Hand-over after the visit to the toy company

The customer sells battery animals for small children through supermarkets. It wants a musical walking rabbit: the toy travels across the floor with its four legs moving, plays a tune and flashes a light on its back. They plan 200,000 a year. They assemble at hand benches with screwdrivers, small presses and soldering irons. Nobody there can adjust anything, so it must work as put together.

What they need:

- It fits the existing carton, 190 mm long, 115 mm wide and 230 mm high inside, standing up and complete.
- At most 400 g with cells, so that a two-year-old can carry it.
- At least 0.15 m/s on hard indoor floors, over edges of 1 mm such as tile joints.
- When it runs into a wall or a chair leg, it finds its own way out.
- It runs at 4.5 V from household cells that parents can replace, for at least 3 hours of play per set.
- Children will hold a leg while it runs, and put fingers between moving parts. Neither may break the toy or hurt the child.
- Toy safety to EN 71-1 for children under three. It must survive falls from 850 mm, and a pull of 90 N may not free any small part. The cells may be reached only with a tool, and the fastener must stay on the toy.
- Shops hang up a sample on a 3 mm cord, so there must be a place to tie it.

Factory cost should stay under 3.50 euros without cells. They said plainly that a dearer toy loses its shelf place, and that they would rather give up clever functions than exceed it.

How it moves, steers and is built is up to us.

## Design

**What the floor and the child ask**

A wheel of radius r that meets a 1 mm edge needs a pull of √(r² − (r−1)²)/(r−1) times its load. At r = 9 mm that is 0.52, and at 6 mm it is 0.66. A soft tyre grips at about 0.7 on a hard floor, so I take 18 mm wheels.

With an expected 290 g, a fall from 850 mm brings 0.29 × 9.81 × 0.85 = 2.4 J. For a child's push on a foot I take 20 N.

**Rolling, while it seems to walk**

| Question | Taken | Alternative | Why it loses |
|---|---|---|---|
| Travel | Wheels; legs swing clear of the floor | Legs that carry | A foot 50 mm below its pivot, swung 11.5° each way, steps 20 mm. Two steps a turn at 1.5 Hz give 0.06 m/s |
| Way out when blocked | A driven turret that swings by itself | Two motors with a bump switch | A second motor, its driver and a sensor, against the cost aim |
| Cells | Three AA | Three AAA | At 0.4 A, about 1 Ah lasts 2.5 h at best; AA has about 2 Ah, or 5 h |

The turret sits under the chest. Two idle wheels stand 79 mm behind it, just inboard of the hind feet. The cells lie side by side in the belly, and the motor stands upright under the neck. The result is 168 mm long, 99 mm wide over the feet and 203 mm high.

**One motor for wheels and legs**

The cost aim allows one size 130 motor, taken at 9,000 rpm under load. Stages of 8:32, 10:40 and 10:25 give 40:1 at the turret's upright shaft, and equal mitre gears turn the axle. So the wheels make 225 rpm: 225/60 × π × 18 mm = 0.21 m/s.

A branch of 40:40 and twice 16:40 turns the leg cranks at 100:1, or 1.5 Hz.

The drive is rated at 18 mN m at the axle. Even with the whole 2.8 N of weight on the driven tyres, they slip at 2.8 × 0.7 × 9 = 18 mN m. An edge needs about 7 mN m with half the weight in front.

Four gears run on steel pins pressed into the right gearbox half. That one moulding sets their centres, so nothing needs adjusting.

**A turret that steers by its own torque**

On a free floor the axle needs little torque, and the tyres' grip, 11 mm either side of the swivel, holds the turret straight. When the rabbit is blocked, the tyres use up their grip. The upright shaft then swings the turret until it points to a free way.

This works only if the swivel turns easily. For a pull F at the tyres, its bearings resist by about 14 mm × F × μ, against 9 mm × F of drive. It would lock at μ = 9/14 = 0.64. Greased acetal on nylon has 0.1 to 0.2.

**Legs that give way**

Each crank has a radius of 3.4 mm and works two links on 17 mm levers, so the legs swing by asin(3.4/17) = 11.5° each way. At the 13° stops the soles still clear the floor by about 3 mm.

A toothed clutch on the 3 mm hexagonal cross shaft slips when a leg is held. As its 45° teeth ride up, the spring gives 4.4 N at a radius of 3.45 mm; with friction that makes about 4.4 × 3.45 × 1.35 = 20 mN m. At mid-swing this is 20/3.4 × 17/50 = 2 N at the foot.

A peg on each leg meets the end of a notch in the flank at 13° and takes harder pushes.

**Cells behind a tool, small parts that stay**

The battery door has two hooks, 5.5 mm wide with 2.5 mm toes, and one captive M2.5 screw in a brass insert. Two ribs stiffen it and keep the cells apart. Each plus contact lies behind lips that only the cell's pip passes, so a reversed cell opens the circuit.

All four wheels are small parts. Knurls carry their torque, and 3.2 mm heads peened on the axle ends keep them on. The nose is screwed from inside the face and clamps the muzzle. Two hooks on the neck collar reach over the head's floor, so the head comes off only when it is opened.

**Materials and moulds**

At 200,000 a year every plastic piece earns an injection mould. Walls are mostly 1.25 to 1.6 mm, which keeps the mass down. Ribs and bosses have 0.6° of draft.

| Pieces | Material | Process | What it asks of the shape |
|---|---|---|---|
| Trunk, head, muzzle, nose, legs, tail, door | ABS | Injection moulding | Trunk parts level at the leg pivots, head across through the ears |
| Dome | Clear PS | Injection moulding | Facets outside, smooth bowl inside |
| Gearbox halves, links, some gears | PA6 | Injection moulding | A window lets steel form the shelf's back |
| Turret halves, hubs, cranks, clutch, other gears | Acetal | Injection moulding | One turret moulding, used twice |
| Wheels | PP | Injection moulding | Slides for the tyre groove |
| Tyres | TPE that bonds to PP | Injection moulding onto the rims | Parted on one side, so the tread has no seam |
| Shafts, axles, pins | Steel C10C | Cut wire, cold formed | Knurls, upset collar, hexagon |
| Contacts | Steel DC01, nickel plated | Stamping | Constant 0.3 mm strip |
| Springs | Spring steel | Coiling | |
| Boards | FR4 | Etched and soldered | Wire pads on one side |

Most meshes pair acetal with nylon. The two leg gears and the two mitre gears run against their own kind.

Bought are the motor, its 100 nF capacitor, a 27 mm speaker, a slide switch, 33 tapping screws, and the door's screw and insert.

**Wires and the order at the bench**

Nine wires are soldered at both ends, without plugs. None crosses a moving joint. The motor leads lie in a clip on the gearbox. The lamp leads' spare length coils in a cup over the speaker, so the back can lie beside the belly while it is connected.

1. Contacts, switch, speaker and idle wheels go into the belly.
2. The gearbox is built on its right half, closed with four screws and set on three posts.
3. Each leg, with its hub and link, drops into half bores on the trunk seam.
4. The sound board follows, and its wires.
5. Head, tail, dome and lamp board are built on the back shell, which four screws hold from below.
6. Cells and door go in last.

For service, the same four screws open the trunk.

**Against the brief**

- Carton: met, 168 × 99 × 203 mm in 190 × 115 × 230 mm.
- Mass of 400 g: to be weighed; 290 g is expected with cells.
- Speed of 0.15 m/s: to be tested. It is 0.21 m/s by calculation, but falls as the cells run down.
- Edges of 1 mm: to be tested; they need a grip of 0.52.
- Finding a way out: to be tested; a dry swivel would eat the margin.
- 4.5 V: met, 3 × 1.5 V in series. Three hours: to be tested; about 5 h by calculation.
- Held leg: to be tested. At a crank's dead centre the clutch cannot slip, and 20 N on a foot can put 20 × 50/17 = 59 N in a link before the peg takes over. This stays open: the link's pins and the crank screw's 2.2 mm thread must be worked out for it before release. If they are too weak, they must be made stronger, as stops closer to 11.5° would not help when the foot is pushed back toward mid-swing.
- Fingers: to be tested. The feet of one side press hardest where they come closest, as the cranks reach their dead centre. With heel and toes each 5 mm longer, they would close to about 3 mm. As they are, 3 + 2 × 5 = 13 mm stays open for a finger; this costs the rabbit some of its big feet.
- Falls from 850 mm: to be tested. I estimate that the cells press on the door with 280 N and the hooks let go at 360 N. The dome's clear PS is brittle; if it cracks, it needs a tougher clear plastic.
- Pull of 90 N: to be tested. A peened head presses on a wheel with 90/3.8 mm² = 24 MPa, and PP yields near 30 MPa. Separate tyres would be the weaker spot, as only their stretch and the flanges would hold them. A child could choke on one, so the TPE is moulded onto the PP rim in a grade that bonds to it, which takes a dearer mould.
- Cells by tool only: to be tested, as the door must survive the fall. Fastener kept: to be tested, as the 2.5 mm thread overlaps its 2.1 mm hole by only 0.2 mm a side.
- Cord of 3 mm: to be tested. The eyelet behind the neck has a 3.6 mm hole. In the eyelet's middle, the back would rise about 0.5 mm over the hole's lower edge and leave barely 3 mm. So the hole sits 0.5 mm higher, which frees nearly all of it and leaves (8 − 3.6)/2 − 0.5 = 1.7 mm of rim above. The eyelet's top can't rise with it, as the head's rear shell slides on just over it.
- Tune and light: not shown yet. Both boards are drawn bare, and the sound chip and LEDs have still to be laid out on them.
- Loudness under EN 71-1: to be measured; if the tune is too loud, the sound board must drive the speaker more softly.
- Cost: not costed. One motor, no sensors, moulded gears and wires without plugs serve it. Pieces, moulds and bench time must be priced against the 3.50 euros before any mould is ordered.

design.py (build123d, millimetres) builds the pieces and their assembly, and ends with product, the parts list, where each made piece names the folder of its shop programs. Its other words: bodies: what moves as one, the first standing still; joins: how the copies of a body hold; joints: a tree, each at 0 in the pose drawn; holds_by: the pair that keeps a setting, or hand, or load; stops: copies that meet at the end of a range; loops: pins that close a linkage; couples: gears, screws, belts and cables; rolls: how it runs on the floor; cables: drawn only; order: each copy with the way it comes from, and how far; show: about six seconds of the product at work; along: threaded on before the wire is fixed; yearly: how many are made in a year; spec: the ratings, loads, sizes and flows of such a product; drives: what moves each axis. Part 1 of 3:

FILE: design.py
"""Musical rabbit toy: it rolls on a bump-and-go turret, swings four legs, plays a tune and flashes a dome on its back."""

import math
from bisect import bisect
from functools import cache
from itertools import accumulate

from build123d import *


# ---------------------------------------------------------------- mouldings and screws
SIDES = (-1, 1)  # left, right
WALL, THIN, LEG_WALL = 1.6, 1.4, 1.25  # trunk; head, dome, tail and inner walls; legs
SKIN_DRAFT, DRAFT, SHUT_DRAFT = 1.5, 0.6, 3  # degrees: outside; on ribs and bosses; in notches and windows, where steel shuts on steel
CORNER, ROOT = WALL / 2, WALL / 4  # inside radii: between walls, and at the roots of ribs and bosses
SCAR = 0.6  # room for the scar of a gate
SCREW, PILOT, PASS, BOSS, WELL = 2.2, 1.7, 2.5, 4.8, 5  # tapping screws: thread, pilot, clearance hole, boss, well for the head
WELL_WALL, NEST = 1.3, 1.5  # a boss nests this deep in the end of its well
SPIGOT_D, SPIGOT_H, SPIGOT_PLAY, LEAD = 4.4, 1, 0.08, 0.4  # spigots that locate the halves of gearbox and turret; lead-ins
SPIGOT_FLOAT = 0.5  # the play in those nests that leave room for the scatter between two mouldings

# ---------------------------------------------------------------- trunk
SEAM_Z, NECK_X, NECK_Z = 54, -43, 94
TRUNK = (  # x, half width on the seam, back (height, n), belly (depth, n)
    (-70, 0, 0, 2, 0, 2), (-69, 8, 15, 2.1, 8, 2), (-67, 13.5, 39, 2.1, 14, 2.1), (-64, 18.5, 47.5, 2.1, 20, 2.2), (-60, 23, 54, 2.1, 24.5, 2.3),
    (-53, 28, 58, 2.1, 28.5, 2.5), (-43, 31.5, 57.5, 2.1, 31.5, 2.9), (-32, 32.7, 49.5, 2.1, 32.7, 3.3), (-21, 33, 40, 2.4, 33, 3.6), (-8, 33, 34, 3.1, 33, 3.8),
    (15, 33, 36.5, 3.3, 33, 3.8), (36, 32, 37.5, 2.8, 32.7, 3.4), (50, 28.5, 33.5, 2.4, 30, 2.7), (61, 21, 25.5, 2.2, 22.5, 2.3), (67, 11.5, 14, 2, 12.5, 2), (69.3, 0, 0, 2, 0, 2))
LIP, REBATE, LIP_H = (1.05, 1.55), 0.95, 0.8  # the belly's lip and the back's rebate, measured in from the skin
TRUNK_SCREWS, TRUNK_SCREW_Z = [(x, side * y) for x, y in ((-48, 23), (51, 18)) for side in SIDES], 61
COLLAR, COLLAR_H, COLLAR_R, NECK_WALL = (31, 28), 4.5, 6, 2  # keys the head on the neck; its wall and the head's floor
HOOK, HOOK_GAP = (14, 2.6, 2), 2.25  # hooks on the collar that hold the head down: length, reach, height; room under them
HOOK_WINDOW, HEAD_GATE = (13.6, 19.6), (17.2, 3)  # y of the sides of the window under each hook; y and width of the head shells' gates
EYELET, EYELET_D, EYELET_HOLE, EYELET_LIFT, EYELET_T = (-11, 90), 8, 3.6, 0.5, 2.6  # the hole sits this much over the eyelet's middle, clear of the back
TURRET_X, SKIRT_R, SKIRT_Z = -39, 21, 8
AXLE_Z, IDLER_X, WHEEL_D = 9, 40, 18
STRUT_X, STRUT_Y, STRUT_T, STRUT_TOP, STRUT_R = (6, 47.5), 23.6, 2, 35, 3.2
GUSSET_X, GUSSET_Y, GUSSET_Z = 44.5, 29, (18.5, 40)  # a tapering rib on the outside of each strut
PIVOT_X, LEG_Y = (-30, 35), 33.8
HUB_D, HUB_BORE, PAD_D, PAD_Y = 8, 8.4, 12, 33.3  # leg hubs, their bores and the pads round these
RIB_Y, RIB_W, RIB_T = 25.8, 15.2, 1.4  # inner bearing of each hub
KEEL_Z = 20.3  # the flat under the belly on which the door lies
KEEL_X, GRILLE_X, GRILLE_Y = -26, 50.5, 12.8  # its front end; the sound grille at its rear
SOUND_SLOTS, SOUND_SLOT = [(46, side * y) for y in (5.1, 7.7, 10.3) for side in SIDES], (5.6, 1.6)
SPEAKER_X, SPEAKER_Z, SPEAKER_D, SPEAKER_H = 48, 46.5, 27, 5
CUP_Z, CUP_WALL, CUP_GAP, CUP_DRAFT = 60, 1.2, 9, 1  # the speaker's ring rises to a cup for the lamp leads' spare length; its gap for the wires
SWITCH_X, SWITCH_Z, SWITCH, SWITCH_THROW, KNOB = 55.5, 33.4, (5.8, 11.6, 5.2), 3, (3, 3, 7)
BOARD_X, BOARD_Z, BOARD, BOARD_T, BOARD_POST = 24.5, 47.5, (16, 34), 1.2, 13.6  # sound board
BOARD_R, PAD_PITCH, PAD_X, PAD_HOLE = 2, 3, 6, 0.6  # corners and wire pads of the boards
SOUND_PADS = {name: (side * PAD_X, k * PAD_PITCH) for name, side, k in (
    ("speaker+", 1, -3), ("speaker-", 1, -2), ("plus", 1, -1), ("lamps+", 1, 2), ("lamps-", 1, 3), ("motor-", -1, -3), ("motor+", -1, -2), ("minus", -1, 3))}
LAMP_PADS = {"lamps+": (15, -PAD_PITCH / 2), "lamps-": (15, PAD_PITCH / 2)}

# ---------------------------------------------------------------- battery bay for three IEC LR6 (AA) cells, 49.2 to 50.5 long
CELL_D, CELL_L, CELL_PITCH, CELL_Z = 14.3, 50.3, 14.8, 27.7
CELLS = [(k * CELL_PITCH, way) for k, way in ((-1, 1), (0, -1), (1, 1))]  # y, and the end at which plus lies
BAY_X, BAY_L, BAY_W, BAY_ROOF, BAY_WALL = 13, 56, 44.6, 35.1, 1.5
SLOT, SLOT_LIP = 0.7, 1.3  # slots for the contacts; the lips stand 0.3 to 0.8 before the dimple, so that a reversed cell can't touch it
WINDOW = 6  # between the lips: for the cell's pip (5.5 across and 1 high by the standard), or for the spring
SIGN, SIGN_X = (6, 1.2, 0.3), 19  # plus and minus signs in the bay's roof: length, stroke, depth; from the middle
DOOR_T, DOOR_W, DOOR_SCREW_X = 2, 46.6, 45.5
DOOR_HOOK_X, DOOR_HOOK_Y, DOOR_HOOK_W, DOOR_TOE = -21.5, 18.5, 5.5, 2.5
DOOR_RIB, DOOR_PANEL = (48, 1.1, 4.8), (38, 1.3)  # the door's ribs: length, root, height; its thinner middle: length, wall
DOOR_SCREW, DOOR_NECK, DOOR_HOLE = (2.5, 6), (1.8, 2.2), 2.1  # M2.5 captive screw: its neck turns in a hole that is smaller than its thread
INSERT, INSERT_BOSS = (3.5, 4), 7.6
STRIP, CONTACT_W, CONTACT_H, STRAP_H, DIMPLE_D, DIMPLE_H = 0.3, 12, 14.2, 2.5, 2, 0.9
DIMPLE_Y = CELL_Z - BAY_ROOF + CONTACT_H
TAG_X, TAG_W, TAG_FOLD = 3, 3, 3  # each contact's tags pass through the roof and are folded down on it
TAG_FLAT = BAY_WALL - STRIP + 0.75 * math.pi * STRIP + TAG_FOLD
CELL_SPRING = (4.7, 0.4, 3, 7.5, BAY_L - CELL_L - DIMPLE_H - 2 * STRIP)  # diameter, wire, coils, free and fitted length: 2.4 N on the shortest cell

# ---------------------------------------------------------------- dome and tail
DOME_X, DOME_Z, DOME_R = 18, 87, 22.5
DOME_RINGS = ((90, 1), (73, 6), (57, 12), (41, 16), (25, 20), (9, 20))  # facets: elevation, number
DOME_BUTTON = (7, 0.8)  # on its crown: diameter, height
DOME_SEAT_Z, DOME_FLANGE, DOME_SCREW_R, DOME_SCREW_ANGLE = 80, 1.5, 26, 30
LAMP_BOARD, LAMP_RING = (59, 16), 4.3
TAIL = (  # root to tip: x and z of the outer edge, x and z of the inner edge, half thickness, n
    (60, 70, 46.5, 82, 8, 2.1), (69.5, 83, 52.5, 90, 8.5, 2.1), (73, 95, 54.3, 95.5, 8.7, 2.1), (68, 108, 53, 100, 8.2, 2.1), (57, 114.5, 49.5, 102.2, 7.3, 2.1),
    (47, 115.7, 44.5, 103, 6.3, 2.1), (40, 113.7, 40, 104.5, 4.5, 2), (37.5, 109.3, 37.5, 109.3, 0, 2))
TAIL_SEAT, TAIL_LEAN = (56.3, 0, 80.3), 41
TAIL_SCREW, TAIL_KEY = (-1.5, -2.3), (4.5, 2, 3)  # on the seat: screw; key (place, length, width)
TAIL_PEGS, PEG, TAIL_PILOT = ((63.5, 96), (47, 109.5)), 2, 7

# ---------------------------------------------------------------- head
SKULL = (  # z, half width on the seam, face (depth, n), back (depth, n)
    (90, 22.8, 23, 2, 22.5, 2), (96, 22.4, 22.6, 2, 22.2, 2), (103, 23.5, 24, 2, 23, 2), (110, 27, 29, 2, 27, 2), (119, 31.5, 36, 2, 32, 2),
    (131, 34.3, 40.5, 1.9, 34.5, 2), (145, 33, 37.7, 1.9, 32.5, 2), (157, 27.5, 30.5, 2, 26.5, 2), (167, 16.5, 18, 2, 15.5, 2), (171, 0, 0, 2, 0, 2))
CHEEKS = ((96.5, 0, 0, 2, 0, 2), (98, 19, 23, 2, 8, 2), (103, 31.5, 35, 2.2, 12.5, 2), (111, 38, 40.5, 2.4, 16, 2.1), (120, 39.7, 40.5, 2.4, 17, 2.1),
          (128, 36.7, 35.5, 2.2, 15, 2.1), (133, 27, 25, 2, 11, 2), (135, 0, 0, 2, 0, 2))
CHEEK_BLEND = 6
TUFTS = ((112.5, 26.5, 7, 10, 14, 2), (119, 28.3, 7, 10, 14.5, 2), (125, 27.5, 6, 9, 14, 2))  # z, y, half height, half width, length, n
EAR = (  # root over the fold to the tip: z and y of the inner edge, z and y of the outer edge, front (depth, n), back (depth, n)
    (158, 5, 156, 22, 5.5, 3.6, 7, 2.5), (172, 5.3, 166, 25, 6, 3.6, 7.5, 2.5), (187, 6, 172, 27, 8.5, 3.1, 9, 2.3), (198, 9.5, 174.3, 28.3, 10, 2.8, 10, 2.2),
    (202.5, 19.5, 175.4, 29.8, 10.5, 2.6, 9.5, 2.2), (199, 30.5, 175.8, 32, 10, 2.6, 8, 2.2), (190.5, 37.5, 175.5, 36, 9.3, 2.6, 6, 2.2),
    (183.5, 42, 175.2, 41, 7, 2.4, 4.2, 2.2), (177.5, 46.3, 177.5, 46.3, 0, 2, 0, 2))
EAR_HOLLOW, EAR_FLOOR = ((160, 8), (160, 20.5), (176.5, 26.5), (181.5, 20), (191.5, 14), (189, 8.8)), 3  # z and y of its corners; floor, from the seam
EYE_WHITE, IRIS, PUPIL = (139, 20, 19.5, 8.7), (135, 21, 15, 6.2), (135, 21.2, 12.7, 4.6)  # z, y, half height, half width
EYE_TILT, EYE_RISE, PUPIL_RISE = 2, 1.1, 1.4
HEAD_SCREWS = [(x, side * y, z) for x, y, z in ((-59, 18.5, 106.5), (-42, 21, 192.5)) for side in SIDES]  # where well and boss meet
MUZZLE_X = -77
MUZZLE = ((108.5, 0, 0, 2), (110.5, 12, 9, 2.2), (116, 18, 14.5, 2.3), (123, 18.5, 15, 2.2), (129.5, 12, 11, 2.1), (133, 0, 0, 2))  # z, half width, depth, n
CHIN, TOOTH = (109.5, 0, 6.5, 12, 9.5, 2.2), (108.7, 2.1, 4, 2.4, 11.8, 3.5)  # z, y, half height, half width, depth, n
CLEFT = (114.5, 9, 1.4, 0.5)  # from the nose down to the teeth: z, length, width, depth
MUZZLE_GATE, NOSE_GATE = (16.6, 120, 5), 1  # y, z and diameter of the dimple under the muzzle's gate; the width of the nose's gate
NOSE_Z, NOSE_D, NOSE_X, NOSE_TIP = 123.5, 10.6, -88, -95

# ---------------------------------------------------------------- legs
LEG = (  # hip round the heel to the toes, from the pivot: x and z of the front edge, x and z of the rear edge, thickness, n
    (0, 18.5, 0, 18.5, 0, 2), (-10.5, 15, 10.5, 15, 8.5, 2.1), (-17, 4.5, 17, 4.5, 13.7, 2.2), (-18, -8, 17, -7, 13.5, 2.2), (-16, -21, 15, -20, 11.5, 2.2),
    (-13, -28, 15.5, -30, 11.7, 2.1), (-11, -31.5, 17.7, -41, 12.5, 2.2), (-10.5, -33.3, 14.2, -48.5, 13.8, 2.6), (-10.7, -34.6, 4.7, -49.5, 15.3, 3.4),
    (-11.3, -36, -4.7, -49.7, 15.5, 3.5), (-12.4, -38.5, -10.9, -49, 13, 3), (-13.9, -44.5, -13.9, -44.5, 0, 2))
TOES = ((-9.3, -41.7, 8.9, 7.2, 7, 3), (-7.7, -42.5, 8.5, 6.7, 11.5, 3))  # x, z, half length, half height, width, n; heel and toes leave a finger 13 mm between the feet
LEG_RING, LEG_SHOULDER, KEY_T, KEY_L = 11, 33.5, 1.2, 3.5  # the leg's socket on its hub
STOP_R, STOP_D, STOP_REACH, SWING = 11.5, 6, 3.6, 13  # a peg on each leg meets the ends of a notch in the flank at this angle

# ---------------------------------------------------------------- drive, 40:1 to the wheels and 100:1 to the cranks
MODULE, PRESSURE, BACKLASH, SHIFT, FACE = 0.5, math.radians(20), 0.06, 0.4, 2
SHAFT, POINT, RUN, SNUG, TIGHT = 2, 0.2, 2.2, 2.12, 1.92  # steel shafts and their chamfers; running holes; those that set a mesh; bores pressed on a knurl
MOTOR_TEETH, FIRST_TEETH, PINION_TEETH, WHEEL_TEETH, TURRET_TEETH, MITRE_TEETH, LEG_TEETH = 8, 32, 10, 40, 25, 13, 16
CROWN_FACE, CROWN_DISC, CROWN_HUB, SECOND_FACE, LEG_FACE = 1.3, 1.2, 4.6, 4.4, 5
PIN_L, TURRET_SHAFT_L, DRIVE_AXLE_L, CRANK_SHAFT_L, IDLE_AXLE_L = 19, 25.5, 27, 34, 62  # turret gears and pinion are pressed on flush with the ends; the axles are measured between their heads
AXLE_COLLAR = (3.2, 0.8)  # the stop for the axle's mitre gear
AXLE_HEAD = (3.2, 1)  # peened on both ends of each axle, so that a child can't pull a wheel off
GEAR_Y, FIRST_Y = (11.6, 8.6, 5.2), 11.9  # outer faces of the three rows of spur wheels, and of the first gear
PIN_Y, PIN_BOSS, PIN_POST, PIN_WAIST = 15.8, 5, 3.8, -2  # the gear pins are pressed down to this floor in the right half's bosses; the left half's posts catch their tips
HEX, HEX_TIGHT, HEX_RUN = 3, 2.92, 3.6  # crank shaft, across flats; the bores pressed on it; the round bore of the clutch gear
CRANK_R, CRANK_HUB, LEVER, PIN_D, LINK_T, LINK_W = 3.4, 6, 17, 4.4, 2, 4.6
CRANK_Y, LINK_Y, LEVER_Y = (9.8, 14.2, 19), 19.2, 23.6  # the crank's hub end, collar and face
CRANK_SCREW = (3.6, 4.6, 4.4, 5.6)  # the crank pin is a shoulder screw: shoulder's diameter and length, thread's length, head
CLUTCH_D, CLUTCH_Y, DOG_H, DOG_W = 10, 1.4, 0.6, 1
CLUTCH_SPRING = (5, 0.45, 3, 7, CRANK_Y[0] - GEAR_Y[2])  # diameter, wire, coils, free and fitted length
MOTOR, MOTOR_BOSS, MOTOR_SHAFT, MOTOR_REACH, MOTOR_TAB = (20.1, 15.1, 25), 6.15, 9.5, 7.2, 7  # size 130 can; its shaft ends this far from the crown wheel's axis
CASE = ((-52, 26), (-29, 26), (-24, 37.8), (15.3, 39.5), (15.3, 63), (5, 71), (-55.5, 71), (-55.5, 42))  # x and z
CASE_Y, CASE_EARS, EAR_WEBS, EAR_T = 14, ((-58, 41), (-23.5, 31), (-28.5, 73.5), (12, 69)), (10, 160, -90, -130), 2.6
SIDE_LUG, REAR_LUG, LUG_W, LUG_T = (22.5, 35), (19.3, 42), 8, 3  # y and z beside the turret; x and z behind the case
WIRE_CLIP = (-14, 73)  # x and z of the slot that holds the motor's leads
DRUM_R, DRUM_Z, DRUM_WALL, DRUM_ROOM, DRUM_SCREW = 18.3, (3, 21), 1.2, 7, (12, 17.7)
# The turret swivels in a short journal just over its drum, and on the upright shaft at the top of its neck, which carries the weight under the gearbox's shelf.
# With a pull F at the tyres these resist by 14 F x friction, against 9 F of drive; acetal on nylon, greased, has a friction of 0.1 to 0.2.
SWIVEL_D, JOURNAL_L, JOURNAL_PLAY, SWIVEL_FLANGE, SWIVEL_Z = 6, 3, 0.15, 9, (27.7, 29)
SHELF_Z, SHELF_SPAN, SHELF_Y = (31.2, 33), 10, 8.6  # the upright shaft's bearing in the gearbox, on which the crown wheel stands
WHEEL_Y, IDLER_Y, WHEEL_W = 8.5, 26, 5
RIM_D, RIM_FLANGE = 12.4, (15, 0.9)  # the tyre is moulded into a groove between two flanges
MITRE_MODULE, MITRE_TOE, MITRE_BACK, MITRE_HUB, PINION_FACE = 0.6, 2.3, 6.8, 0.9, 3.5


def toward(point, length, angle):
    return point[0] + length * math.cos(math.radians(angle)), point[1] + length * math.sin(math.radians(angle))


def bearing(a, b):
    return math.degrees(math.atan2(b[1] - a[1], b[0] - a[0]))


def meshed(at, turn, teeth, mate_at, mate_teeth):
    """The angle at which a gear meshes with one that stands at turn."""
    line = bearing(at, mate_at)
    return line + 180 + ((line - turn) * teeth + 180) / mate_teeth


# Gear centres (x and z) and the angles at which they stand
SECOND, CRANK = (TURRET_X, 39), (sum(PIVOT_X) / 2, SEAM_Z)
FIRST = toward(SECOND, MODULE * (PINION_TEETH + WHEEL_TEETH) / 2, 110)
THIRD = toward(SECOND, MODULE * (WHEEL_TEETH - SHIFT), 35)
LEG_STAGE = MODULE * (LEG_TEETH + WHEEL_TEETH) / 2
FOURTH = toward(THIRD, LEG_STAGE, bearing(THIRD, CRANK) + math.degrees(math.acos(math.dist(THIRD, CRANK) / 2 / LEG_STAGE)))
MOTOR_Z = FIRST[1] + MOTOR_REACH + MOTOR_SHAFT
# Each lever stands square to its link at mid-swing
LEVER_TILT = math.degrees(math.asin(LEVER / (CRANK[0] - PIVOT_X[0])))
LEVER_ANGLE = (LEVER_TILT - 90, LEVER_TILT + 90)
CRANK_TURN = LEVER_ANGLE[1]
FOURTH_TURN = meshed(CRANK, CRANK_TURN, WHEEL_TEETH, FOURTH, LEG_TEETH)
THIRD_TURN = meshed(FOURTH, FOURTH_TURN, WHEEL_TEETH, THIRD, LEG_TEETH)
SECOND_TURN = meshed(THIRD, THIRD_TURN, WHEEL_TEETH, SECOND, WHEEL_TEETH)
FIRST_TURN = meshed(SECOND, SECOND_TURN, WHEEL_TEETH, FIRST, PINION_TEETH)
TURRET_TURN = 90 - (SECOND_TURN + 90) * PINION_TEETH / TURRET_TEETH
MOTOR_TURN = 90 + (FIRST_TURN - 90) * FIRST_TEETH / MOTOR_TEETH
CRANK_PIN = toward(CRANK, CRANK_R, CRANK_TURN)
LEVER_PINS = [toward((x, SEAM_Z), LEVER, angle) for x, angle in zip(PIVOT_X, LEVER_ANGLE)]
LINK_L = math.dist(CRANK_PIN, LEVER_PINS[0])
LINK_EYE = 2 * LINK_T + 0.2
DOME_SCREWS = [toward((DOME_X, 0), side * DOME_SCREW_R, DOME_SCREW_ANGLE) for side in SIDES]

UP, DOWN = Plane((0, 0, SEAM_Z), (1, 0, 0), (0, 0, 1)), Plane((0, 0, SEAM_Z), (1, 0, 0), (0, 0, -1))
FORE, AFT = Plane((NECK_X, 0, 0), (0, 0, 1), (-1, 0, 0)), Plane((NECK_X, 0, 0), (0, 0, 1), (1, 0, 0))
SNOUT = FORE.offset(NECK_X - MUZZLE_X)
SEAT = Plane(Location(TAIL_SEAT, (0, TAIL_LEAN, 0)))
X, Y, Z = Vector(1, 0, 0), Vector(0, 1, 0), Vector(0, 0, 1)
ON_FLOOR = (Align.CENTER, Align.CENTER, Align.MIN)
FAR = 300


# ---------------------------------------------------------------- lofted bodies and common features
def arch(a, b, crown, n, lean_a, lean_b):
    """One section: from rim point a over the crown to rim point b. n: 2 is an ellipse, 3 is full. Both feet lean inward by the draft."""
    middle, across = (a + b) / 2, (b - a) / 2
    up = crown - middle + (lean_a + lean_b) * (crown.Z - a.Z) / 2
    narrow = min((lean_a - lean_b).dot(across) * (crown.Z - a.Z) / 2 / across.length ** 2, 0.5)
    turns = [(math.copysign(abs(math.cos(t)) ** (2 / n), math.cos(t)), math.sin(t) ** (2 / n)) for t in (k * math.pi / 120 for k in range(1, 120))]
    fine = [(-1, 0), *((-c * (1 - narrow * s), s) for c, s in turns), (1, 0)]
    run = [0, *accumulate(math.dist(p, q) for p, q in zip(fine, fine[1:]))]
    points = [a]
    for k in range(1, 12):
        i = bisect(run, s := run[-1] * k / 12) - 1
        c, h = (p + (q - p) * (s - run[i]) / (run[i + 1] - run[i]) for p, q in zip(fine[i], fine[i + 1]))
        points.append(middle + across * c + up * h)
    ways = [(across * narrow + up * way) * (run[-1] / 12) for way in (1, -1)]
    return Wire([Edge.make_spline([*points, b], ways, parameters=list(range(13)), scale=False), Edge.make_line(b, a)])


def stations(rows, wall):
    """Sections at even steps along curves through the rows, set in by wall."""
    tips = rows[0][4] == 0, rows[-1][4] == 0
    past = lambda r: (r[2], r[3], r[0], r[1], -r[4], r[5])
    table = [past(r) for r in rows[2:0:-1] if tips[0]] + list(rows) + [past(r) for r in rows[-2:-4:-1] if tips[1]]
    knots = [0, *accumulate(math.dist(p[:5], q[:5]) ** 0.75 for p, q in zip(table, table[1:]))]
    guides = zip(*(((r[0], r[1], 0), (r[2], r[3], 0), ((r[0] + r[2]) / 2, (r[1] + r[3]) / 2, r[4]), (k, r[5], 0)) for k, r in zip(knots, table)))
    curves = [Edge.make_spline(list(points), parameters=knots).geom_adaptor() for points in guides]
    first, last = knots[2] + 1.2 if tips[0] else 0, knots[-3] - 1.2 if tips[1] else knots[-1]
    sink, slope, count = Z * (0.2 + wall / 3), math.tan(math.radians(SKIN_DRAFT)), 3 * len(rows)
    for t in (first + (last - first) * k / (count - 1) for k in range(count)):
        a, b, crown, full = (Vector(curve.Value(t)) for curve in curves)
        in_a, in_b, down = (Vector(curve.DN(t, 1)).cross(way).normalized() for curve, way in zip(curves, (-Z, Z, a - b)))
        yield a + in_a * wall - sink, b + in_b * wall - sink, crown + down * wall, full.Y, in_a * slope, in_b * slope


@cache
def hull(rows, wall=0.0):
    """A smooth half body on the XY plane through rows (ax, ay, bx, by, height, n); a lies to the right on the way, and a row of no height is a round tip.
    With wall: the room inside it, which reaches a little under the plane."""
    return Solid.make_loft([arch(*station) for station in stations(rows, wall)]).split(Plane.XY.offset(-wall / 5), Keep.TOP)


def rim(rows, inset, z=0.0):
    """The outline of that body on its plane, set in and lifted to z."""
    right, left = zip(*((Vector(a.X, a.Y, z), Vector(b.X, b.Y, z)) for a, b, *_ in stations(rows, inset)))
    return Wire([Edge.make_spline([*right, *left[::-1]], periodic=True)])


def even(rows, column=2):
    """Rows (x, half width, height, n, ...) of a body that is the same on both sides; column picks the height and n."""
    return tuple((r[0], -r[1], r[0], r[1], r[column], r[column + 1]) for r in rows)


def ear(column):
    return tuple((*r[:4], r[column], r[column + 1]) for r in EAR)


def oval(x, y, half_x, half_y, height, n):
    """Rows of a cushion on an oval."""
    return tuple((x + half_x * c, y - half_y * s, x + half_x * c, y + half_y * s, height * s, n) for c, s in ((-1, 0), (-0.8, 0.64), (0, 1), (0.8, 0.64), (1, 0)))


def pair(shape):
    """The shape and its twin on the other side of the rabbit."""
    return [shape, shape.mirror(Plane.XZ)]


def rod(at, way, d, length):
    return Solid.make_cylinder(d / 2, length, Plane(at, z_dir=way))


def post(at, way, d, length, draft=DRAFT):
    """A drafted boss or cored hole that is d across at its start, and grows along way."""
    return Solid.make_cone(d / 2, d / 2 + length * math.tan(math.radians(draft)), length, Plane(at, z_dir=way))


def pilot(at, way, depth):
    """A cored pilot hole for a tapping screw, with its lead-in."""
    return post(at, way, PILOT, depth, -DRAFT).fuse(post(at, way, PILOT + 0.5, 0.4, -45))


def led_in(at, way, d, depth):
    """A plain hole with a lead-in at its mouth."""
    return rod(at, way, d, depth).fuse(post(at, way, d + 2 * LEAD, LEAD, -45))


def spigot(at, way):
    """A spigot round a screw; it stands on a joint face, and enters the other half's nest."""
    stub = rod(at, way, SPIGOT_D, SPIGOT_H)
    return stub.chamfer(0.3, None, stub.edges().sort_by(Axis(at, way))[-1:])


def nest(at, way, play=SPIGOT_PLAY):
    return rod(at, way, SPIGOT_D + play, SPIGOT_H + 0.1)


def slotted_nest(at, way, along):
    """A nest that fits its spigot across, and lets it float along."""
    with BuildSketch(Plane(at, along, way)) as slot:
        SlotCenterToCenter(SPIGOT_FLOAT, SPIGOT_D + SPIGOT_PLAY)
    return Solid.extrude(slot.sketch.face(), way * (SPIGOT_H + 0.1))


def hexagon(flats, z0, z1, corner=30):
    """A hexagonal prism with a corner at this angle from +x."""
    corners = [(*toward((0, 0), flats / math.sqrt(3), corner + 60 * k), z0) for k in range(6)]
    return Solid.extrude(Face(Wire.make_polygon(corners)), Z * (z1 - z0))


def block(at, way, length, width, height, draft=DRAFT):
    """A drafted rib or pocket on a rectangle, which narrows along way."""
    plane = Plane(at, Y if abs(way.X) > 0.5 else X, way)
    return Solid.extrude_taper(Face.make_rect(length, width, plane), way * height, draft)


def rounded(solid, way, radius):
    """The solid with the edges of its far face along way rounded."""
    return solid.fillet(radius, solid.faces().filter_by(GeomType.PLANE).sort_by(Axis((0, 0, 0), way))[-1].edges())


def upright_edge(edge):
    return abs((edge % 0.5).Z) > 0.99


def roots(part, seam):
    """The inside corners that the last feature makes with the rest of the part; those on the seam are left out."""
    return part.edges(Select.NEW).filter_by(lambda edge: abs(seam.to_local_coords(edge @ 0.5).Z) > 0.5)


def well(at, way, length):
    """A screw well that starts where it meets its boss: its body, and the holes through it."""
    body = post(at - way * NEST, way, WELL + 2 * WELL_WALL, length + NEST, 1).rotate(Axis(at, way), 180)
    return body, [post(at, -way, BOSS + 0.2, NEST + 0.1, 4), rod(at, way, PASS, WALL), post(at + way * WALL, way, WELL, length)]


def hub_bearings(seam):
    """The boxed ribs that carry the inner ends of the four leg hubs, on one trunk shell."""
    way, ribs = seam.z_dir, []
    for x in PIVOT_X:
        span = PAD_Y + 4 - RIB_Y
        outer = block(Vector(x, RIB_Y + span / 2 - 0.4, SEAM_Z) + way * 40, -way, RIB_W + 0.8, span, 41)
        outer = outer.fillet(ROOT + RIB_T, outer.edges().filter_by(upright_edge))
        ribs += pair(outer - block(Vector(x, RIB_Y + RIB_T + span / 2, SEAM_Z) - way, way, RIB_W - 2 * RIB_T, span, 40))
    return ribs


def bearing_roots(room, seam):
    """Where the last of those ribs meets the skin, and the upright corners in its box."""
    return roots(room, seam) + room.edges(Select.LAST).filter_by(upright_edge).filter_by(lambda edge: abs(abs(edge.center().Y) - RIB_Y - RIB_T) < 0.2)


def hub_pads(seam):
    return [pad for x in PIVOT_X for pad in pair(rod((x, PAD_Y, SEAM_Z), -Y, PAD_D, 4.5).split(seam, Keep.TOP))]


def hub_bores():
    return [bore for x in PIVOT_X for bore in pair(rod((x, RIB_Y - 1, SEAM_Z), Y, HUB_BORE, PAD_Y - RIB_Y + 2))]


def stop_notches(seam):
    """One shell's half of the four notches in which the legs' stop pegs swing."""
    high = STOP_D / 2 + STOP_R * math.sin(math.radians(SWING)) + 0.05
    return [notch for x in PIVOT_X for notch in pair(block((x - STOP_R, PAD_Y - 2, SEAM_Z), seam.z_dir, STOP_D + 1.5, 6.4, high, SHUT_DRAFT))]


# ---------------------------------------------------------------- trunk
def make_back():
    """Upper trunk shell, with the neck collar, the dome's opening, the eyelet and the tail's seat."""
    rows = even(TRUNK)
    with BuildPart() as back:
        add(UP * hull(rows))
        split(bisect_by=Plane.XY.offset(NECK_Z), keep=Keep.BOTTOM)
        split(bisect_by=SEAT, keep=Keep.BOTTOM)
        add(hub_pads(UP))
        with BuildPart(mode=Mode.SUBTRACT) as room:
            add(UP * hull(rows, WALL))
            split(bisect_by=Plane.XY.offset(NECK_Z - WALL), keep=Keep.BOTTOM)
            fillet(faces().sort_by(Axis.Z)[-1].edges(), CORNER)  # under the neck
            split(bisect_by=SEAT.offset(-WALL), keep=Keep.BOTTOM)
            with BuildPart(mode=Mode.SUBTRACT):  # the dome's ring, with its two screw bosses
                add(post((DOME_X, 0, DOME_SEAT_Z), Z, 2 * (DOME_R + WALL), 15))
                add([post((x, y, DOME_SEAT_Z), Z, BOSS, 15) for x, y in DOME_SCREWS])
                fillet(edges(Select.NEW).filter_by(upright_edge), 1.5)
            fillet(roots(room, UP), CORNER)
            for rib in hub_bearings(UP):
                add(rib, mode=Mode.SUBTRACT)
                fillet(bearing_roots(room, UP), ROOT)
            add([post((x, y, TRUNK_SCREW_Z), Z, BOSS, 35) for x, y in TRUNK_SCREWS], mode=Mode.SUBTRACT)
        # neck collar, with a hook on each side over a window
        with BuildSketch(Plane.XY.offset(NECK_Z)), Locations((NECK_X, 0)):
            RectangleRounded(*COLLAR, COLLAR_R)
        extrude(amount=COLLAR_H, taper=DRAFT)
        fillet(edges(Select.LAST).group_by(Axis.Z)[0], ROOT)
        with BuildSketch(Plane.XY.offset(NECK_Z - WALL)), Locations((NECK_X, 0)):
            RectangleRounded(COLLAR[0] - 2 * NECK_WALL, COLLAR[1] - 2 * NECK_WALL, COLLAR_R - NECK_WALL)
        extrude(amount=COLLAR_H + WALL, taper=DRAFT, mode=Mode.SUBTRACT)
        with Locations(*((NECK_X, side * (COLLAR[1] + HOOK[1] - 0.4) / 2, NECK_Z + HOOK_GAP) for side in SIDES)):
            Box(HOOK[0], HOOK[1] + 0.4, HOOK[2], align=ON_FLOOR)
        add(hook_windows(), mode=Mode.SUBTRACT)
        # string eyelet
        with BuildPart():
            with BuildSketch(Plane.XZ), Locations(EYELET):
                Circle(EYELET_D / 2)
                Rectangle(EYELET_D, EYELET_D / 2 - 0.6, align=(Align.CENTER, Align.MAX))
            extrude(amount=EYELET_T / 2, both=True)
            add(block((EYELET[0], 0, EYELET[1] - EYELET_D / 2), Z, EYELET_D, EYELET_T, EYELET_D + 1, SKIN_DRAFT), mode=Mode.INTERSECT)
            add(rod((EYELET[0], -EYELET_T, EYELET[1] + EYELET_LIFT), Y, EYELET_HOLE, 2 * EYELET_T), mode=Mode.SUBTRACT)
        add(Solid.extrude(UP * Face(rim(rows, REBATE, -1)), Z * (LIP_H + 1.2)) - hub_pads(UP), mode=Mode.SUBTRACT)
        add(hub_bores() + stop_notches(UP), mode=Mode.SUBTRACT)
        add(post((DOME_X, 0, DOME_SEAT_Z), Z, 2 * DOME_R + 0.3, 15), mode=Mode.SUBTRACT)
        add([pilot((x, y, DOME_SEAT_Z), Z, 5.8) for x, y in DOME_SCREWS] + [pilot((x, y, TRUNK_SCREW_Z), Z, 18 if x < 0 else 11) for x, y in TRUNK_SCREWS], mode=Mode.SUBTRACT)
        add(tail_slots(), mode=Mode.SUBTRACT)
    return back.part


def hook_windows():
    """The core passes through them to form the hooks. They reach out past the head shells' gates, whose scars hang free in them."""
    inner, outer = HOOK_WINDOW
    return pair(block((NECK_X, (inner + outer) / 2, NECK_Z - WALL), Z, HOOK[0] + 0.9, outer - inner, WALL + HOOK_GAP, SHUT_DRAFT))


def tail_slots():
    """Upright slots through the slanted seat, for the tail's screw and key."""
    lean, slots = math.radians(TAIL_LEAN), []
    for along, across, length, width in ((*TAIL_SCREW, PASS, PASS), (TAIL_KEY[0], -TAIL_KEY[2] / 2, TAIL_KEY[1], TAIL_KEY[2] + 0.3)):
        middle = SEAT.from_local_coords((along, across, -WALL / 2))
        slots.append(block(middle - Z * 4, Z, length * math.cos(lean) + WALL * math.sin(lean) + 0.2, width + 0.1, 8))
    return slots


def tag_slits():
    """Where the contacts' tags pass through the bay's roof."""
    return [(BAY_X + end * (BAY_L - SLOT) / 2, end * y) for end in SIDES for y in (-CELL_PITCH - TAG_X, -TAG_X, CELL_PITCH + TAG_X)]


def contact_slots():
    """At both ends of each cell: a slot for the contact, the window between its lips, and the sign. Also room for the bridges' straps, and slits for the tags."""
    slots, high = [], BAY_ROOF - KEEL_Z
    for end in SIDES:
        x = BAY_X + end * (BAY_L - SLOT) / 2
        for y, plus in CELLS:
            sign = Vector(BAY_X + end * SIGN_X, y, BAY_ROOF)
            slots += [block((x, y, KEEL_Z), Z, SLOT + 0.3, CONTACT_W + 0.45, high), block((x - end * (SLOT / 2 + SLOT_LIP), y, KEEL_Z), Z, 2 * SLOT_LIP + 1, WINDOW + 0.15, high)]
            slots += [block(sign, Z, SIGN[1], SIGN[0], SIGN[2], 0), *[block(sign, Z, *SIGN, 0)] * (end == plus)]
        slots.append(block((x, end * CELL_PITCH / 2, KEEL_Z), Z, SLOT + 0.3, CELL_PITCH / 2, high - CONTACT_H + STRAP_H + 0.3))
    return slots + [block((x, y, BAY_ROOF), Z, SLOT, TAG_W + 0.4, BAY_WALL, 0) for x, y in tag_slits()]


def speaker_cup():
    """The ring in which the speaker lies. It rises past the seam, and keeps the lamp leads' spare length away from the links."""
    deep = CUP_Z - KEEL_Z
    with BuildPart() as cup:
        add(post((SPEAKER_X, 0, CUP_Z), -Z, SPEAKER_D + 2 * CUP_WALL + 0.1, deep, CUP_DRAFT))
        add([post((SPEAKER_X, 0, SPEAKER_Z), -Z, SPEAKER_D - 0.9, deep, -CUP_DRAFT), post((SPEAKER_X, 0, SPEAKER_Z), Z, SPEAKER_D + 0.2, deep, CUP_DRAFT)], mode=Mode.SUBTRACT)
        add(block((SPEAKER_X - SPEAKER_D / 2, 0, CUP_Z), -Z, CUP_GAP, CUP_GAP, CUP_Z - BAY_ROOF - BAY_WALL), mode=Mode.SUBTRACT)
    return cup.part.solid()


def keel(inset):
    """The flat under the belly: the frame of the bay, the land for the door's hooks, and the grille."""
    frame_l, grille_l, z = BAY_X + BAY_L / 2 + BAY_WALL - KEEL_X, GRILLE_X - BAY_X, KEEL_Z + inset
    return [block((KEEL_X + frame_l / 2, 0, z + 12), -Z, frame_l - 2 * inset + 0.2, BAY_W + 2 * (BAY_WALL - inset) + 0.4, 12),
            block((BAY_X + grille_l / 2, 0, z + 12), -Z, grille_l - 2 * inset, 2 * (GRILLE_Y - inset), 12)]


def make_belly():
    """Lower trunk shell, with the turret's skirt, the battery bay, the axle struts and the seats for all that it holds."""
    rows = even(TRUNK, 4)
    wells = [well(Vector(x, y, TRUNK_SCREW_Z), -Z, TRUNK_SCREW_Z - KEEL_Z) for x, y in TRUNK_SCREWS]
    posts = [(TURRET_X, side * SIDE_LUG[0], SIDE_LUG[1]) for side in SIDES] + [(REAR_LUG[0], 0, REAR_LUG[1])] + [(BOARD_X, side * BOARD_POST, BOARD_Z) for side in SIDES]
    roof, cup = BAY_ROOF + BAY_WALL, speaker_cup()
    with BuildPart() as belly:
        add(DOWN * hull(rows))
        add([post((TURRET_X, 0, SKIRT_Z), Z, 2 * SKIRT_R, 25), *keel(0)])
        fillet(edges(Select.NEW).filter_by(lambda edge: edge.length > 5 and edge.center().Z > KEEL_Z + 0.5), CORNER)  # skirt and keel on the skin
        add(hub_pads(DOWN))
        with BuildPart():  # axle struts
            with BuildSketch(Plane.XZ.offset(STRUT_Y)):
                Polygon((STRUT_X[0], STRUT_TOP), (IDLER_X - STRUT_R + 1, AXLE_Z - STRUT_R), (IDLER_X + STRUT_R, AXLE_Z - STRUT_R), (STRUT_X[1], STRUT_TOP), align=None)
                fillet(vertices().group_by(Axis.Y)[0], STRUT_R)
            extrude(amount=STRUT_T + 1)
            add(block((IDLER_X, -STRUT_Y - STRUT_T / 2 - 0.1, STRUT_TOP), -Z, FAR, STRUT_T + 0.2, STRUT_TOP), mode=Mode.INTERSECT)
            with BuildPart():  # gusset
                with BuildSketch(Plane.YZ.offset(GUSSET_X)):
                    Polygon((-STRUT_Y - 1, GUSSET_Z[0]), (-STRUT_Y - 1, GUSSET_Z[1]), (-GUSSET_Y, GUSSET_Z[1]), (-STRUT_Y - STRUT_T, GUSSET_Z[0]), align=None)
                extrude(amount=STRUT_T, both=True)
                add(block((GUSSET_X, 0, GUSSET_Z[1]), -Z, STRUT_T, FAR, STRUT_TOP), mode=Mode.INTERSECT)
            add(rod((IDLER_X, -STRUT_Y, AXLE_Z), -Y, RUN + 0.1, STRUT_T + 1), mode=Mode.SUBTRACT)
            mirror(about=Plane.XZ)
        with BuildPart(mode=Mode.SUBTRACT) as room:
            add(DOWN * hull(rows, WALL))
            add(keel(BAY_WALL)[1])
            add(rounded(keel(BAY_WALL)[0] - post((TURRET_X, 0, SKIRT_Z), Z, 2 * SKIRT_R - 0.4, 25), -Z, CORNER))
            add(post((TURRET_X, 0, SKIRT_Z), Z, 2 * (SKIRT_R - WALL), 25))
            add(block((BAY_X, 0, KEEL_Z), Z, BAY_L + 2 * BAY_WALL + 0.4, BAY_W + 2 * BAY_WALL + 0.3, roof - KEEL_Z), mode=Mode.SUBTRACT)
            fillet(roots(room, DOWN).filter_by(lambda edge: edge.center().X < BAY_X + BAY_L / 2 or edge.center().Z > KEEL_Z + 5), ROOT)  # the bay's walls, but for the grille
            for rib in hub_bearings(DOWN):
                add(rib, mode=Mode.SUBTRACT)
                fillet(bearing_roots(room, DOWN), ROOT)
            add(cup, mode=Mode.SUBTRACT)
            fillet(roots(room, DOWN).filter_by(lambda edge: edge.center().Z > roof - 0.1 and edge.center().X < SPEAKER_X), ROOT)  # the cup on the bay's roof
            with BuildPart(mode=Mode.SUBTRACT):  # switch pocket
                add(block((SWITCH_X, 0, KEEL_Z), Z, SWITCH[0] + 2.6, SWITCH[1] + 2.6, SWITCH_Z + 2.5 - KEEL_Z))
                add(block((SWITCH_X, 0, SWITCH_Z), Z, SWITCH[0] + 0.1, SWITCH[1] + 0.1, 3, 0), mode=Mode.SUBTRACT)
            add([body for body, _ in wells], mode=Mode.SUBTRACT)
            add([post(at, -Z, BOSS, at[2] - (BAY_ROOF if at[0] > 0 else KEEL_Z + 2)) for at in posts], mode=Mode.SUBTRACT)
            fillet(roots(room, DOWN), ROOT)
            add(post((DOOR_SCREW_X, 0, KEEL_Z + 7), -Z, INSERT_BOSS, 6), mode=Mode.SUBTRACT)
        add([body.split(UP, Keep.TOP) for body in (cup, *(body for body, _ in wells))])
        with BuildPart():  # lip
            add(Solid.extrude(UP * Face(rim(rows, LIP[0]), [rim(rows, LIP[1])]), Z * LIP_H))
            with Locations(*((x + PAD_D / 2 + 0.3, 0, SEAM_Z) for x in PIVOT_X)):
                Box(PAD_D / 2 + STOP_R + STOP_D / 2 + 1.2, FAR, LIP_H, align=(Align.MAX, Align.CENTER, Align.MIN), mode=Mode.SUBTRACT)
            with Locations((CRANK_PIN[0], 0, SEAM_Z)):  # the way in for the crank screws
                Box(CRANK_SCREW[3] + 2, FAR, LIP_H, align=ON_FLOOR, mode=Mode.SUBTRACT)
        add(hub_bores() + stop_notches(DOWN) + [hole for _, holes in wells for hole in holes], mode=Mode.SUBTRACT)
        add([pilot(at, -Z, min(at[2] - roof + 0.3, 8) if at[0] > 0 else 6) for at in posts] + [post((DOOR_SCREW_X, 0, KEEL_Z), Z, INSERT[0], INSERT[1] + 1.5, -DRAFT)], mode=Mode.SUBTRACT)
        bay = block((BAY_X, 0, KEEL_Z), Z, BAY_L - 2 * (SLOT + SLOT_LIP) + 0.3, BAY_W + 0.2, BAY_ROOF - KEEL_Z)
        add([bay.fillet(CORNER, bay.edges().filter_by(lambda edge: edge.center().Z > KEEL_Z + 1 and abs(edge.center().Y) > 1)), *contact_slots()], mode=Mode.SUBTRACT)
        add([block((SWITCH_X, 0, KEEL_Z), Z, SWITCH[0] + 0.4, SWITCH[1], SWITCH_Z - THIN - KEEL_Z),
             block((SWITCH_X, 0, SWITCH_Z - THIN), Z, KNOB[0] + 0.6, KNOB[1] + SWITCH_THROW + 0.6, THIN, 0)], mode=Mode.SUBTRACT)
        with BuildSketch(Plane.XY.offset(KEEL_Z)), Locations(*SOUND_SLOTS):  # slots for the sound
            SlotOverall(*SOUND_SLOT)
        extrude(amount=BAY_WALL, mode=Mode.SUBTRACT)
        with Locations(*((DOOR_HOOK_X - 0.1, side * DOOR_HOOK_Y, KEEL_Z) for side in SIDES)):  # slots for the door's hooks
            Box(DOOR_T + DOOR_TOE + 0.3, DOOR_HOOK_W + 0.3, BAY_WALL + ROOT, align=(Align.MIN, Align.CENTER, Align.MIN), mode=Mode.SUBTRACT)
    return belly.part


def make_door():
    """Battery door: two hooks slide into the belly, and one captive screw holds the other end.
    Its ribs keep it from bowing off the hooks in a fall, and keep each cell's pip before its window."""
    rear, middle, sunk, under_toe = BAY_X + BAY_L / 2 + BAY_WALL, BAY_X - DOOR_TOE / 2, DOOR_T - DOOR_PANEL[1], BAY_WALL + 0.1
    with BuildPart() as door:
        with BuildSketch(Plane.XY.offset(-DOOR_T)):
            with Locations((DOOR_HOOK_X, 0)):
                Rectangle(rear - DOOR_HOOK_X, DOOR_W, align=(Align.MIN, Align.CENTER))
            fillet(vertices(), 2)
            with Locations((DOOR_SCREW_X - 3, 0)):
                SlotCenterToCenter(6, 8)
            with Locations((TURRET_X, 0)):
                Circle(SKIRT_R + 0.6, mode=Mode.SUBTRACT)
            with Locations((DOOR_SCREW_X, 0)):
                Circle(DOOR_HOLE / 2, mode=Mode.SUBTRACT)
        extrude(amount=DOOR_T)
        with GridLocations(0, 2 * DOOR_HOOK_Y, 1, 2), Locations((DOOR_HOOK_X, 0, 0)):
            Box(DOOR_T, DOOR_HOOK_W, under_toe, align=(Align.MIN, Align.CENTER, Align.MIN))
            add(block(((DOOR_T - DOOR_TOE) / 2, 0, under_toe), Z, DOOR_T + DOOR_TOE, DOOR_HOOK_W, DOOR_T))
        add(block((middle, 0, 0), -Z, DOOR_PANEL[0], BAY_W, sunk, 60), mode=Mode.SUBTRACT)
        add([block((middle, side * CELL_PITCH / 2, -DOOR_T / 2), Z, *DOOR_RIB[:2], DOOR_T / 2 + DOOR_RIB[2]) for side in SIDES])  # ribs that lie between the cells
        fillet(edges(Select.NEW), ROOT)
    return door.part


def make_dome():
    """Clear dome: flat facets and a button outside, a smooth bowl inside, and a flange with two ears."""
    skirt = DOME_Z - DOME_SEAT_Z
    with BuildPart() as dome:
        add(post((0, 0, -skirt), Z, 2 * DOME_R + 0.1, skirt + DOME_R + 1, -DRAFT))
        for ring, (elevation, count) in enumerate(DOME_RINGS):
            for k in range(count):
                way = X.rotate(Axis.Y, -elevation).rotate(Axis.Z, (k + ring % 2 / 2) * 360 / count)
                split(bisect_by=Plane(way * (DOME_R - 0.3), z_dir=way), keep=Keep.BOTTOM)
        add(post((0, 0, DOME_R - 1.3), Z, DOME_BUTTON[0], 1 + DOME_BUTTON[1], -10))
        with BuildSketch(Plane.XY.offset(-skirt - DOME_FLANGE)):
            Circle(DOME_R + THIN)
            SlotCenterToCenter(2 * DOME_SCREW_R, 6.5)
            with GridLocations(2 * DOME_SCREW_R, 0, 2, 1):
                Circle(PASS / 2, mode=Mode.SUBTRACT)
        extrude(amount=DOME_FLANGE)
        inside = DOME_R - THIN - 0.3
        with BuildSketch(Plane.XZ):
            with BuildLine():
                bowl = CenterArc((0, 0), inside, 2, 88)
                Polyline(bowl @ 1, (0, -skirt - DOME_FLANGE), (inside + 0.25, -skirt - DOME_FLANGE), bowl @ 0)
            make_face()
        revolve(axis=Axis.Z, mode=Mode.SUBTRACT)
    return dome.part


def tail_half(left):
    """One half of the tail, standing on its seat. The left one takes the screw and has the key; the right one has the pegs."""
    to_seat = SEAT.location.inverse()
    pegs = [SEAT.to_local_coords(Vector(x, 0, z)) for x, z in TAIL_PEGS]
    with BuildPart() as half:
        add(to_seat * (Plane.XZ * hull(TAIL)))
        split(bisect_by=Plane.XY if left else Plane(Rotation(-DRAFT, 0, 0)))
        with BuildPart(mode=Mode.SUBTRACT):
            add(to_seat * (Plane.XZ * hull(TAIL, THIN)))
            split(bisect_by=Plane(Location((0, 0, THIN), (-DRAFT, 0, 0))))
            add([post(at, -Y, 4.2 if left else 3, 10) for at in pegs], mode=Mode.SUBTRACT)
            if left:
                add(block((TAIL_SCREW[0], -10, TAIL_PILOT / 2), Y, 4.4, TAIL_PILOT + 3, 10.5), mode=Mode.SUBTRACT)
        if left:
            add(block((TAIL_KEY[0], -TAIL_KEY[2] / 2, 0), -Z, TAIL_KEY[1], TAIL_KEY[2], WALL, 0))
            add([pilot((*TAIL_SCREW, 0), Z, TAIL_PILOT), *(post(at, -Y, PEG + 0.15, 4, -DRAFT) for at in pegs)], mode=Mode.SUBTRACT)
        else:
            add([rod(at, Y, PEG, 2.8) for at in pegs])
            mirror(about=Plane.XZ, mode=Mode.REPLACE)
    return half.part


def make_tail_left():
    return tail_half(True)


def make_tail_right():
    return tail_half(False)


# ---------------------------------------------------------------- head
def neck_floor(way, lift):
    """The plane that closes the neck of one head shell; lifted, its drafted inner face."""
    return Plane((NECK_X, 0, NECK_Z + 0.05 + lift), z_dir=Z - way * math.tan(math.radians(DRAFT)))


def collar_notch(way):
    """Room for the neck collar in the floor of one head shell. It fits the collar's round corners, and widens from them toward the seam."""
    length = COLLAR[0] + 0.3
    width = COLLAR[1] + 0.3 + (length - 2 * COLLAR_R) * math.tan(math.radians(SHUT_DRAFT))
    notch = block(Vector(NECK_X, 0, NECK_Z + 1), way, width, 5, length / 2, SHUT_DRAFT)
    return notch.fillet(COLLAR_R, notch.edges().filter_by(lambda e: e.length < 5).sort_by(Axis((0, 0, 0), way))[-2:])


def ear_hollow(grown):
    """The hollow in the front of one ear, under its folded tip."""
    outline = Wire.make_polygon([(z, y, EAR_FLOOR - grown) for z, y in EAR_HOLLOW])
    outline = Face(outline).fillet_2d(1.5, Face(outline).vertices()).outer_wire()
    outline = outline.offset_2d(grown) if grown else outline
    return FORE * Solid.extrude_taper(Face(outline), Z * 10, -2 * SKIN_DRAFT)


def eye_outline(z, y, half_height, half_width, draft):
    """An oval that is drawn forward through the face."""
    ovals = [Pos(z, y, depth) * Rot(0, 0, EYE_TILT) * Wire.make_ellipse(half_height + k, half_width + k) for depth, k in ((10, draft * 0.35), (45, -draft * 0.35))]
    return FORE * Solid.make_loft(ovals)

def muzzle_seat(rows, grown):
    """The pocket in the face that takes the muzzle."""
    return SNOUT * Solid.make_loft([rim(rows, -0.15 - grown, -grown), rim(rows, -0.4 - grown, 12)])


def cheek_creases(shell):
    """The lines along which the cheeks rise out of the skull."""
    return shell.edges(Select.NEW).filter_by(lambda edge: abs((edge @ 0.5).X - NECK_X) > 1)


def make_head_front():
    """Front shell of the head, with cheeks, eyes in relief and the fronts of both ears."""
    seats, dimple, dimple_d = (even(MUZZLE), oval(*CHIN)), (MUZZLE_X, *MUZZLE_GATE[:2]), MUZZLE_GATE[2]
    eye = ((FORE * hull(even(SKULL), -EYE_RISE)) & eye_outline(*EYE_WHITE, 1)) - eye_outline(*IRIS, -1)
    pupil = (FORE * hull(even(SKULL), -PUPIL_RISE)) & eye_outline(*PUPIL, 1)
    with BuildPart() as face:
        add(FORE * hull(even(SKULL)))
        add(FORE * hull(even(CHEEKS)))
        fillet(cheek_creases(face), CHEEK_BLEND)
        add(pair(eye))
        add(pair(pupil))
        add(pair(FORE * hull(ear(4)) - ear_hollow(0)))
        split(bisect_by=neck_floor(-X, 0))
        add([muzzle_seat(rows, 0) for rows in seats], mode=Mode.SUBTRACT)
        with BuildPart(mode=Mode.SUBTRACT):
            add(FORE * hull(even(SKULL), THIN))
            add(FORE * hull(even(CHEEKS), THIN))
            add(pair(FORE * hull(ear(4), THIN) - ear_hollow(THIN)))
            split(bisect_by=neck_floor(-X, NECK_WALL))
            add([muzzle_seat(rows, WALL) for rows in seats] + [post((x, y, z), -X, BOSS, 25) for x, y, z in HEAD_SCREWS], mode=Mode.SUBTRACT)
            add(post(dimple, X, dimple_d + WALL, WALL + SCAR, -SHUT_DRAFT), mode=Mode.SUBTRACT)
        add([post((x, y, z), -X, BOSS, x - NECK_X + 1) for x, y, z in HEAD_SCREWS if x > NECK_X])
        add([pilot((x, y, z), -X, 13 if x < NECK_X else 8) for x, y, z in HEAD_SCREWS] + [collar_notch(-X), rod((MUZZLE_X, 0, NOSE_Z), X, PASS, WALL)], mode=Mode.SUBTRACT)
        add(post(dimple, X, dimple_d, SCAR, -SHUT_DRAFT), mode=Mode.SUBTRACT)
    return face.part


def make_head_back():
    """Rear shell of the head, with the cheek tufts, the backs of both ears and four screw wells."""
    wells = [well(Vector(x, y, z), X, 45) for x, y, z in HEAD_SCREWS]
    with BuildPart() as back:
        add(AFT * hull(even(SKULL, 4)))
        add(AFT * hull(even(CHEEKS, 4)))
        fillet(cheek_creases(back), CHEEK_BLEND)
        for tuft in TUFTS:
            add(pair(AFT * hull(oval(*tuft))))
        add(pair(AFT * hull(ear(6))))
        split(bisect_by=neck_floor(X, 0))
        with BuildPart(mode=Mode.SUBTRACT):
            add(AFT * hull(even(SKULL, 4), THIN))
            add(AFT * hull(even(CHEEKS, 4), THIN))
            add(pair(AFT * hull(ear(6), THIN)))
            split(bisect_by=neck_floor(X, NECK_WALL))
            add([body for body, _ in wells], mode=Mode.SUBTRACT)
        add([body.split(AFT, Keep.BOTTOM) for (body, _), (x, *_) in zip(wells, HEAD_SCREWS) if x < NECK_X])
        add([hole for _, holes in wells for hole in holes] + [collar_notch(X)], mode=Mode.SUBTRACT)
    return back.part


def make_muzzle():
    """Muzzle with its cleft, lower lip and two teeth; the nose clamps it in its pocket."""
    z, length, width, depth = CLEFT
    groove, groove_w = Vector(NOSE_X, 0, NOSE_Z - NOSE_D / 2), NOSE_GATE + 0.5
    cleft = block(Vector(NOSE_TIP, 0, z), X, width + 0.5, length, MUZZLE_X - NOSE_TIP - 4, 1.5) - SNOUT * hull(even(MUZZLE), depth)
    with BuildPart() as muzzle:
        add(SNOUT * hull(even(MUZZLE)))
        add(cleft, mode=Mode.SUBTRACT)
        add(SNOUT * hull(oval(*CHIN)))
        for tooth in pair(SNOUT * hull(oval(*TOOTH))):
            add(tooth)
        with BuildPart(mode=Mode.SUBTRACT):
            add(SNOUT * hull(even(MUZZLE), THIN))
            add(SNOUT * hull(oval(*CHIN), THIN))
            add([post((NOSE_X + THIN, 0, NOSE_Z), -X, NOSE_D + 2 * THIN, 10), block(groove + X * THIN, -X, groove_w + 2 * THIN, 2 * (SCAR + THIN), 10, -DRAFT)], mode=Mode.SUBTRACT)
        add([post((NOSE_X, 0, NOSE_Z), -X, NOSE_D + 0.2, 10), rod((NOSE_X, 0, NOSE_Z), X, BOSS + 0.5, THIN)], mode=Mode.SUBTRACT)
        # under the nose the cleft runs on into its pocket, and takes the scar of its gate
        add(block(groove, -X, groove_w, 2 * SCAR, 10, -DRAFT), mode=Mode.SUBTRACT)
    return muzzle.part


def make_nose():
    """Nose cap on a screw boss that reaches back through the muzzle."""
    high, stem = NOSE_X - NOSE_TIP, MUZZLE_X - NOSE_X - 0.1
    with BuildPart() as nose:
        add(post((0, 0, 0), Z, NOSE_D, high, -DRAFT))
        fillet(edges().sort_by(Axis.Z)[-1], 4.6)
        with BuildPart(mode=Mode.SUBTRACT):
            add(post((0, 0, 0), Z, NOSE_D - 2.4, high - 3, -2 * DRAFT))
            fillet(edges().sort_by(Axis.Z)[-1], 1)
        add(post((0, 0, -stem), Z, BOSS - 0.2, stem + high - 2))
        add(pilot((0, 0, -stem), Z, stem + high - 2), mode=Mode.SUBTRACT)
    return nose.part


# ---------------------------------------------------------------- legs and their linkage
def leg(side):
    """A leg with three toes, open toward the trunk. Two ribs in its socket key it to the hub, and two more brace the stop peg. The origin is the pivot, on the plane of the rim."""
    proud, tip, between = LEG_Y - LEG_SHOULDER, (-STOP_R, STOP_REACH, 0), (-STOP_R / 2, 0, 0)
    peg = post(tip, -Y, STOP_D, 20) - post(tip, -Y, STOP_D - 2 * KEY_T, 20, -DRAFT)
    braces = block(between, -Y, STOP_R, STOP_D - 0.4, 15, -DRAFT) - block(between, -Y, 2 * STOP_R, STOP_D - 2 * KEY_T + 0.2, 15) - post(tip, -Y, STOP_D - KEY_T, 20)
    with BuildPart() as shell:
        add(Plane.XZ * hull(LEG))
        for toe in TOES:
            add(Plane.XZ * hull(oval(*toe)))
        add(post((0, proud, 0), -Y, LEG_RING, 11))
        with BuildPart(mode=Mode.SUBTRACT) as room:
            add(Plane.XZ * hull(LEG, LEG_WALL))
            add(Plane.XZ * hull(oval(*TOES[0]), LEG_WALL))
            add([post((0, proud, 0), -Y, LEG_RING, 20), peg, braces], mode=Mode.SUBTRACT)
            fillet(roots(room, Plane.XZ), ROOT)
        add(peg.split(Plane.XZ.offset(THIN), Keep.BOTTOM))
        with BuildPart(mode=Mode.SUBTRACT):
            add(post((0, proud, 0), -Y, HUB_D + 0.6, 11.5, -DRAFT))
            add([post((0, proud, 0), -Y, BOSS, 12), block((0, -12, 0), Y, 2 * LEG_RING, KEY_T + 0.25, 12 + proud).rotate(Axis.Y, -LEVER_TILT)], mode=Mode.SUBTRACT)
        add(pilot((0, proud, 0), -Y, 11.5), mode=Mode.SUBTRACT)
        if side > 0:
            mirror(about=Plane.XZ, mode=Mode.REPLACE)
    return shell.part


def make_leg_left():
    return leg(-1)


def make_leg_right():
    return leg(1)


def make_hub():
    """Leg hub: a journal with a tapering lever and a pin for the link. The axis is z, outward from the lever's inner face."""
    floor, pin, root, tip = LEG_SHOULDER - LEVER_Y, LEVER_Y - LINK_Y + 0.2, HUB_D / 2 + 1, PIN_D / 2 + 1
    flank = math.degrees(math.acos((root - tip) / LEVER))
    with BuildPart() as hub:
        with BuildSketch():
            with BuildLine():
                heel, toe = CenterArc((0, 0), root, flank, 360 - 2 * flank), CenterArc((LEVER, 0), tip, -flank, 2 * flank)
                Line(heel @ 1, toe @ 0)
                Line(toe @ 1, heel @ 0)
            make_face()
        extrude(amount=LINK_T)
        chamfer(edges().group_by(Axis.Z)[-1], LEAD)
        add([post((0, 0, LINK_T), Z, HUB_D + 0.15, floor + KEY_L - LINK_T, -DRAFT), post((LEVER, 0, 0), -Z, PIN_D, pin, -DRAFT)])
        add([post((0, 0, floor - WALL), -Z, WELL, floor), rod((0, 0, 0), Z, PASS, floor), post((0, 0, floor), Z, BOSS + 0.15, KEY_L, 2)], mode=Mode.SUBTRACT)
        add([block((0, 0, floor + KEY_L), -Z, KEY_T + 0.2, 2 * HUB_D, KEY_L), pilot((LEVER, 0, -pin), Z, pin + 1)], mode=Mode.SUBTRACT)
    return hub.part


def make_link():
    """Ribbed link from a crank to a lever. Its long eye lets two links lie side by side on one crank pin."""
    eye = CRANK_SCREW[0] / 2 + THIN
    rib = LINK_L - eye - PIN_D / 2 - 2
    with BuildPart() as link:
        with BuildSketch():
            Circle(eye)
            with Locations((LINK_L / 2, 0)):
                Rectangle(LINK_L, LINK_W)
            with Locations((LINK_L, 0)):
                Circle(PIN_D / 2 + THIN)
        extrude(amount=LINK_T)
        add([rod((LINK_L, 0, 0), Z, PIN_D + 2 * THIN - 0.2, LINK_EYE), block((eye + 1.8 + rib / 2, 0, LINK_T), Z, rib, THIN, LINK_T)])
        add([rod((0, 0, 0), Z, CRANK_SCREW[0] + 0.2, LINK_T), led_in((LINK_L, 0, 0), Z, PIN_D + 0.25, LINK_EYE)], mode=Mode.SUBTRACT)
    return link.part
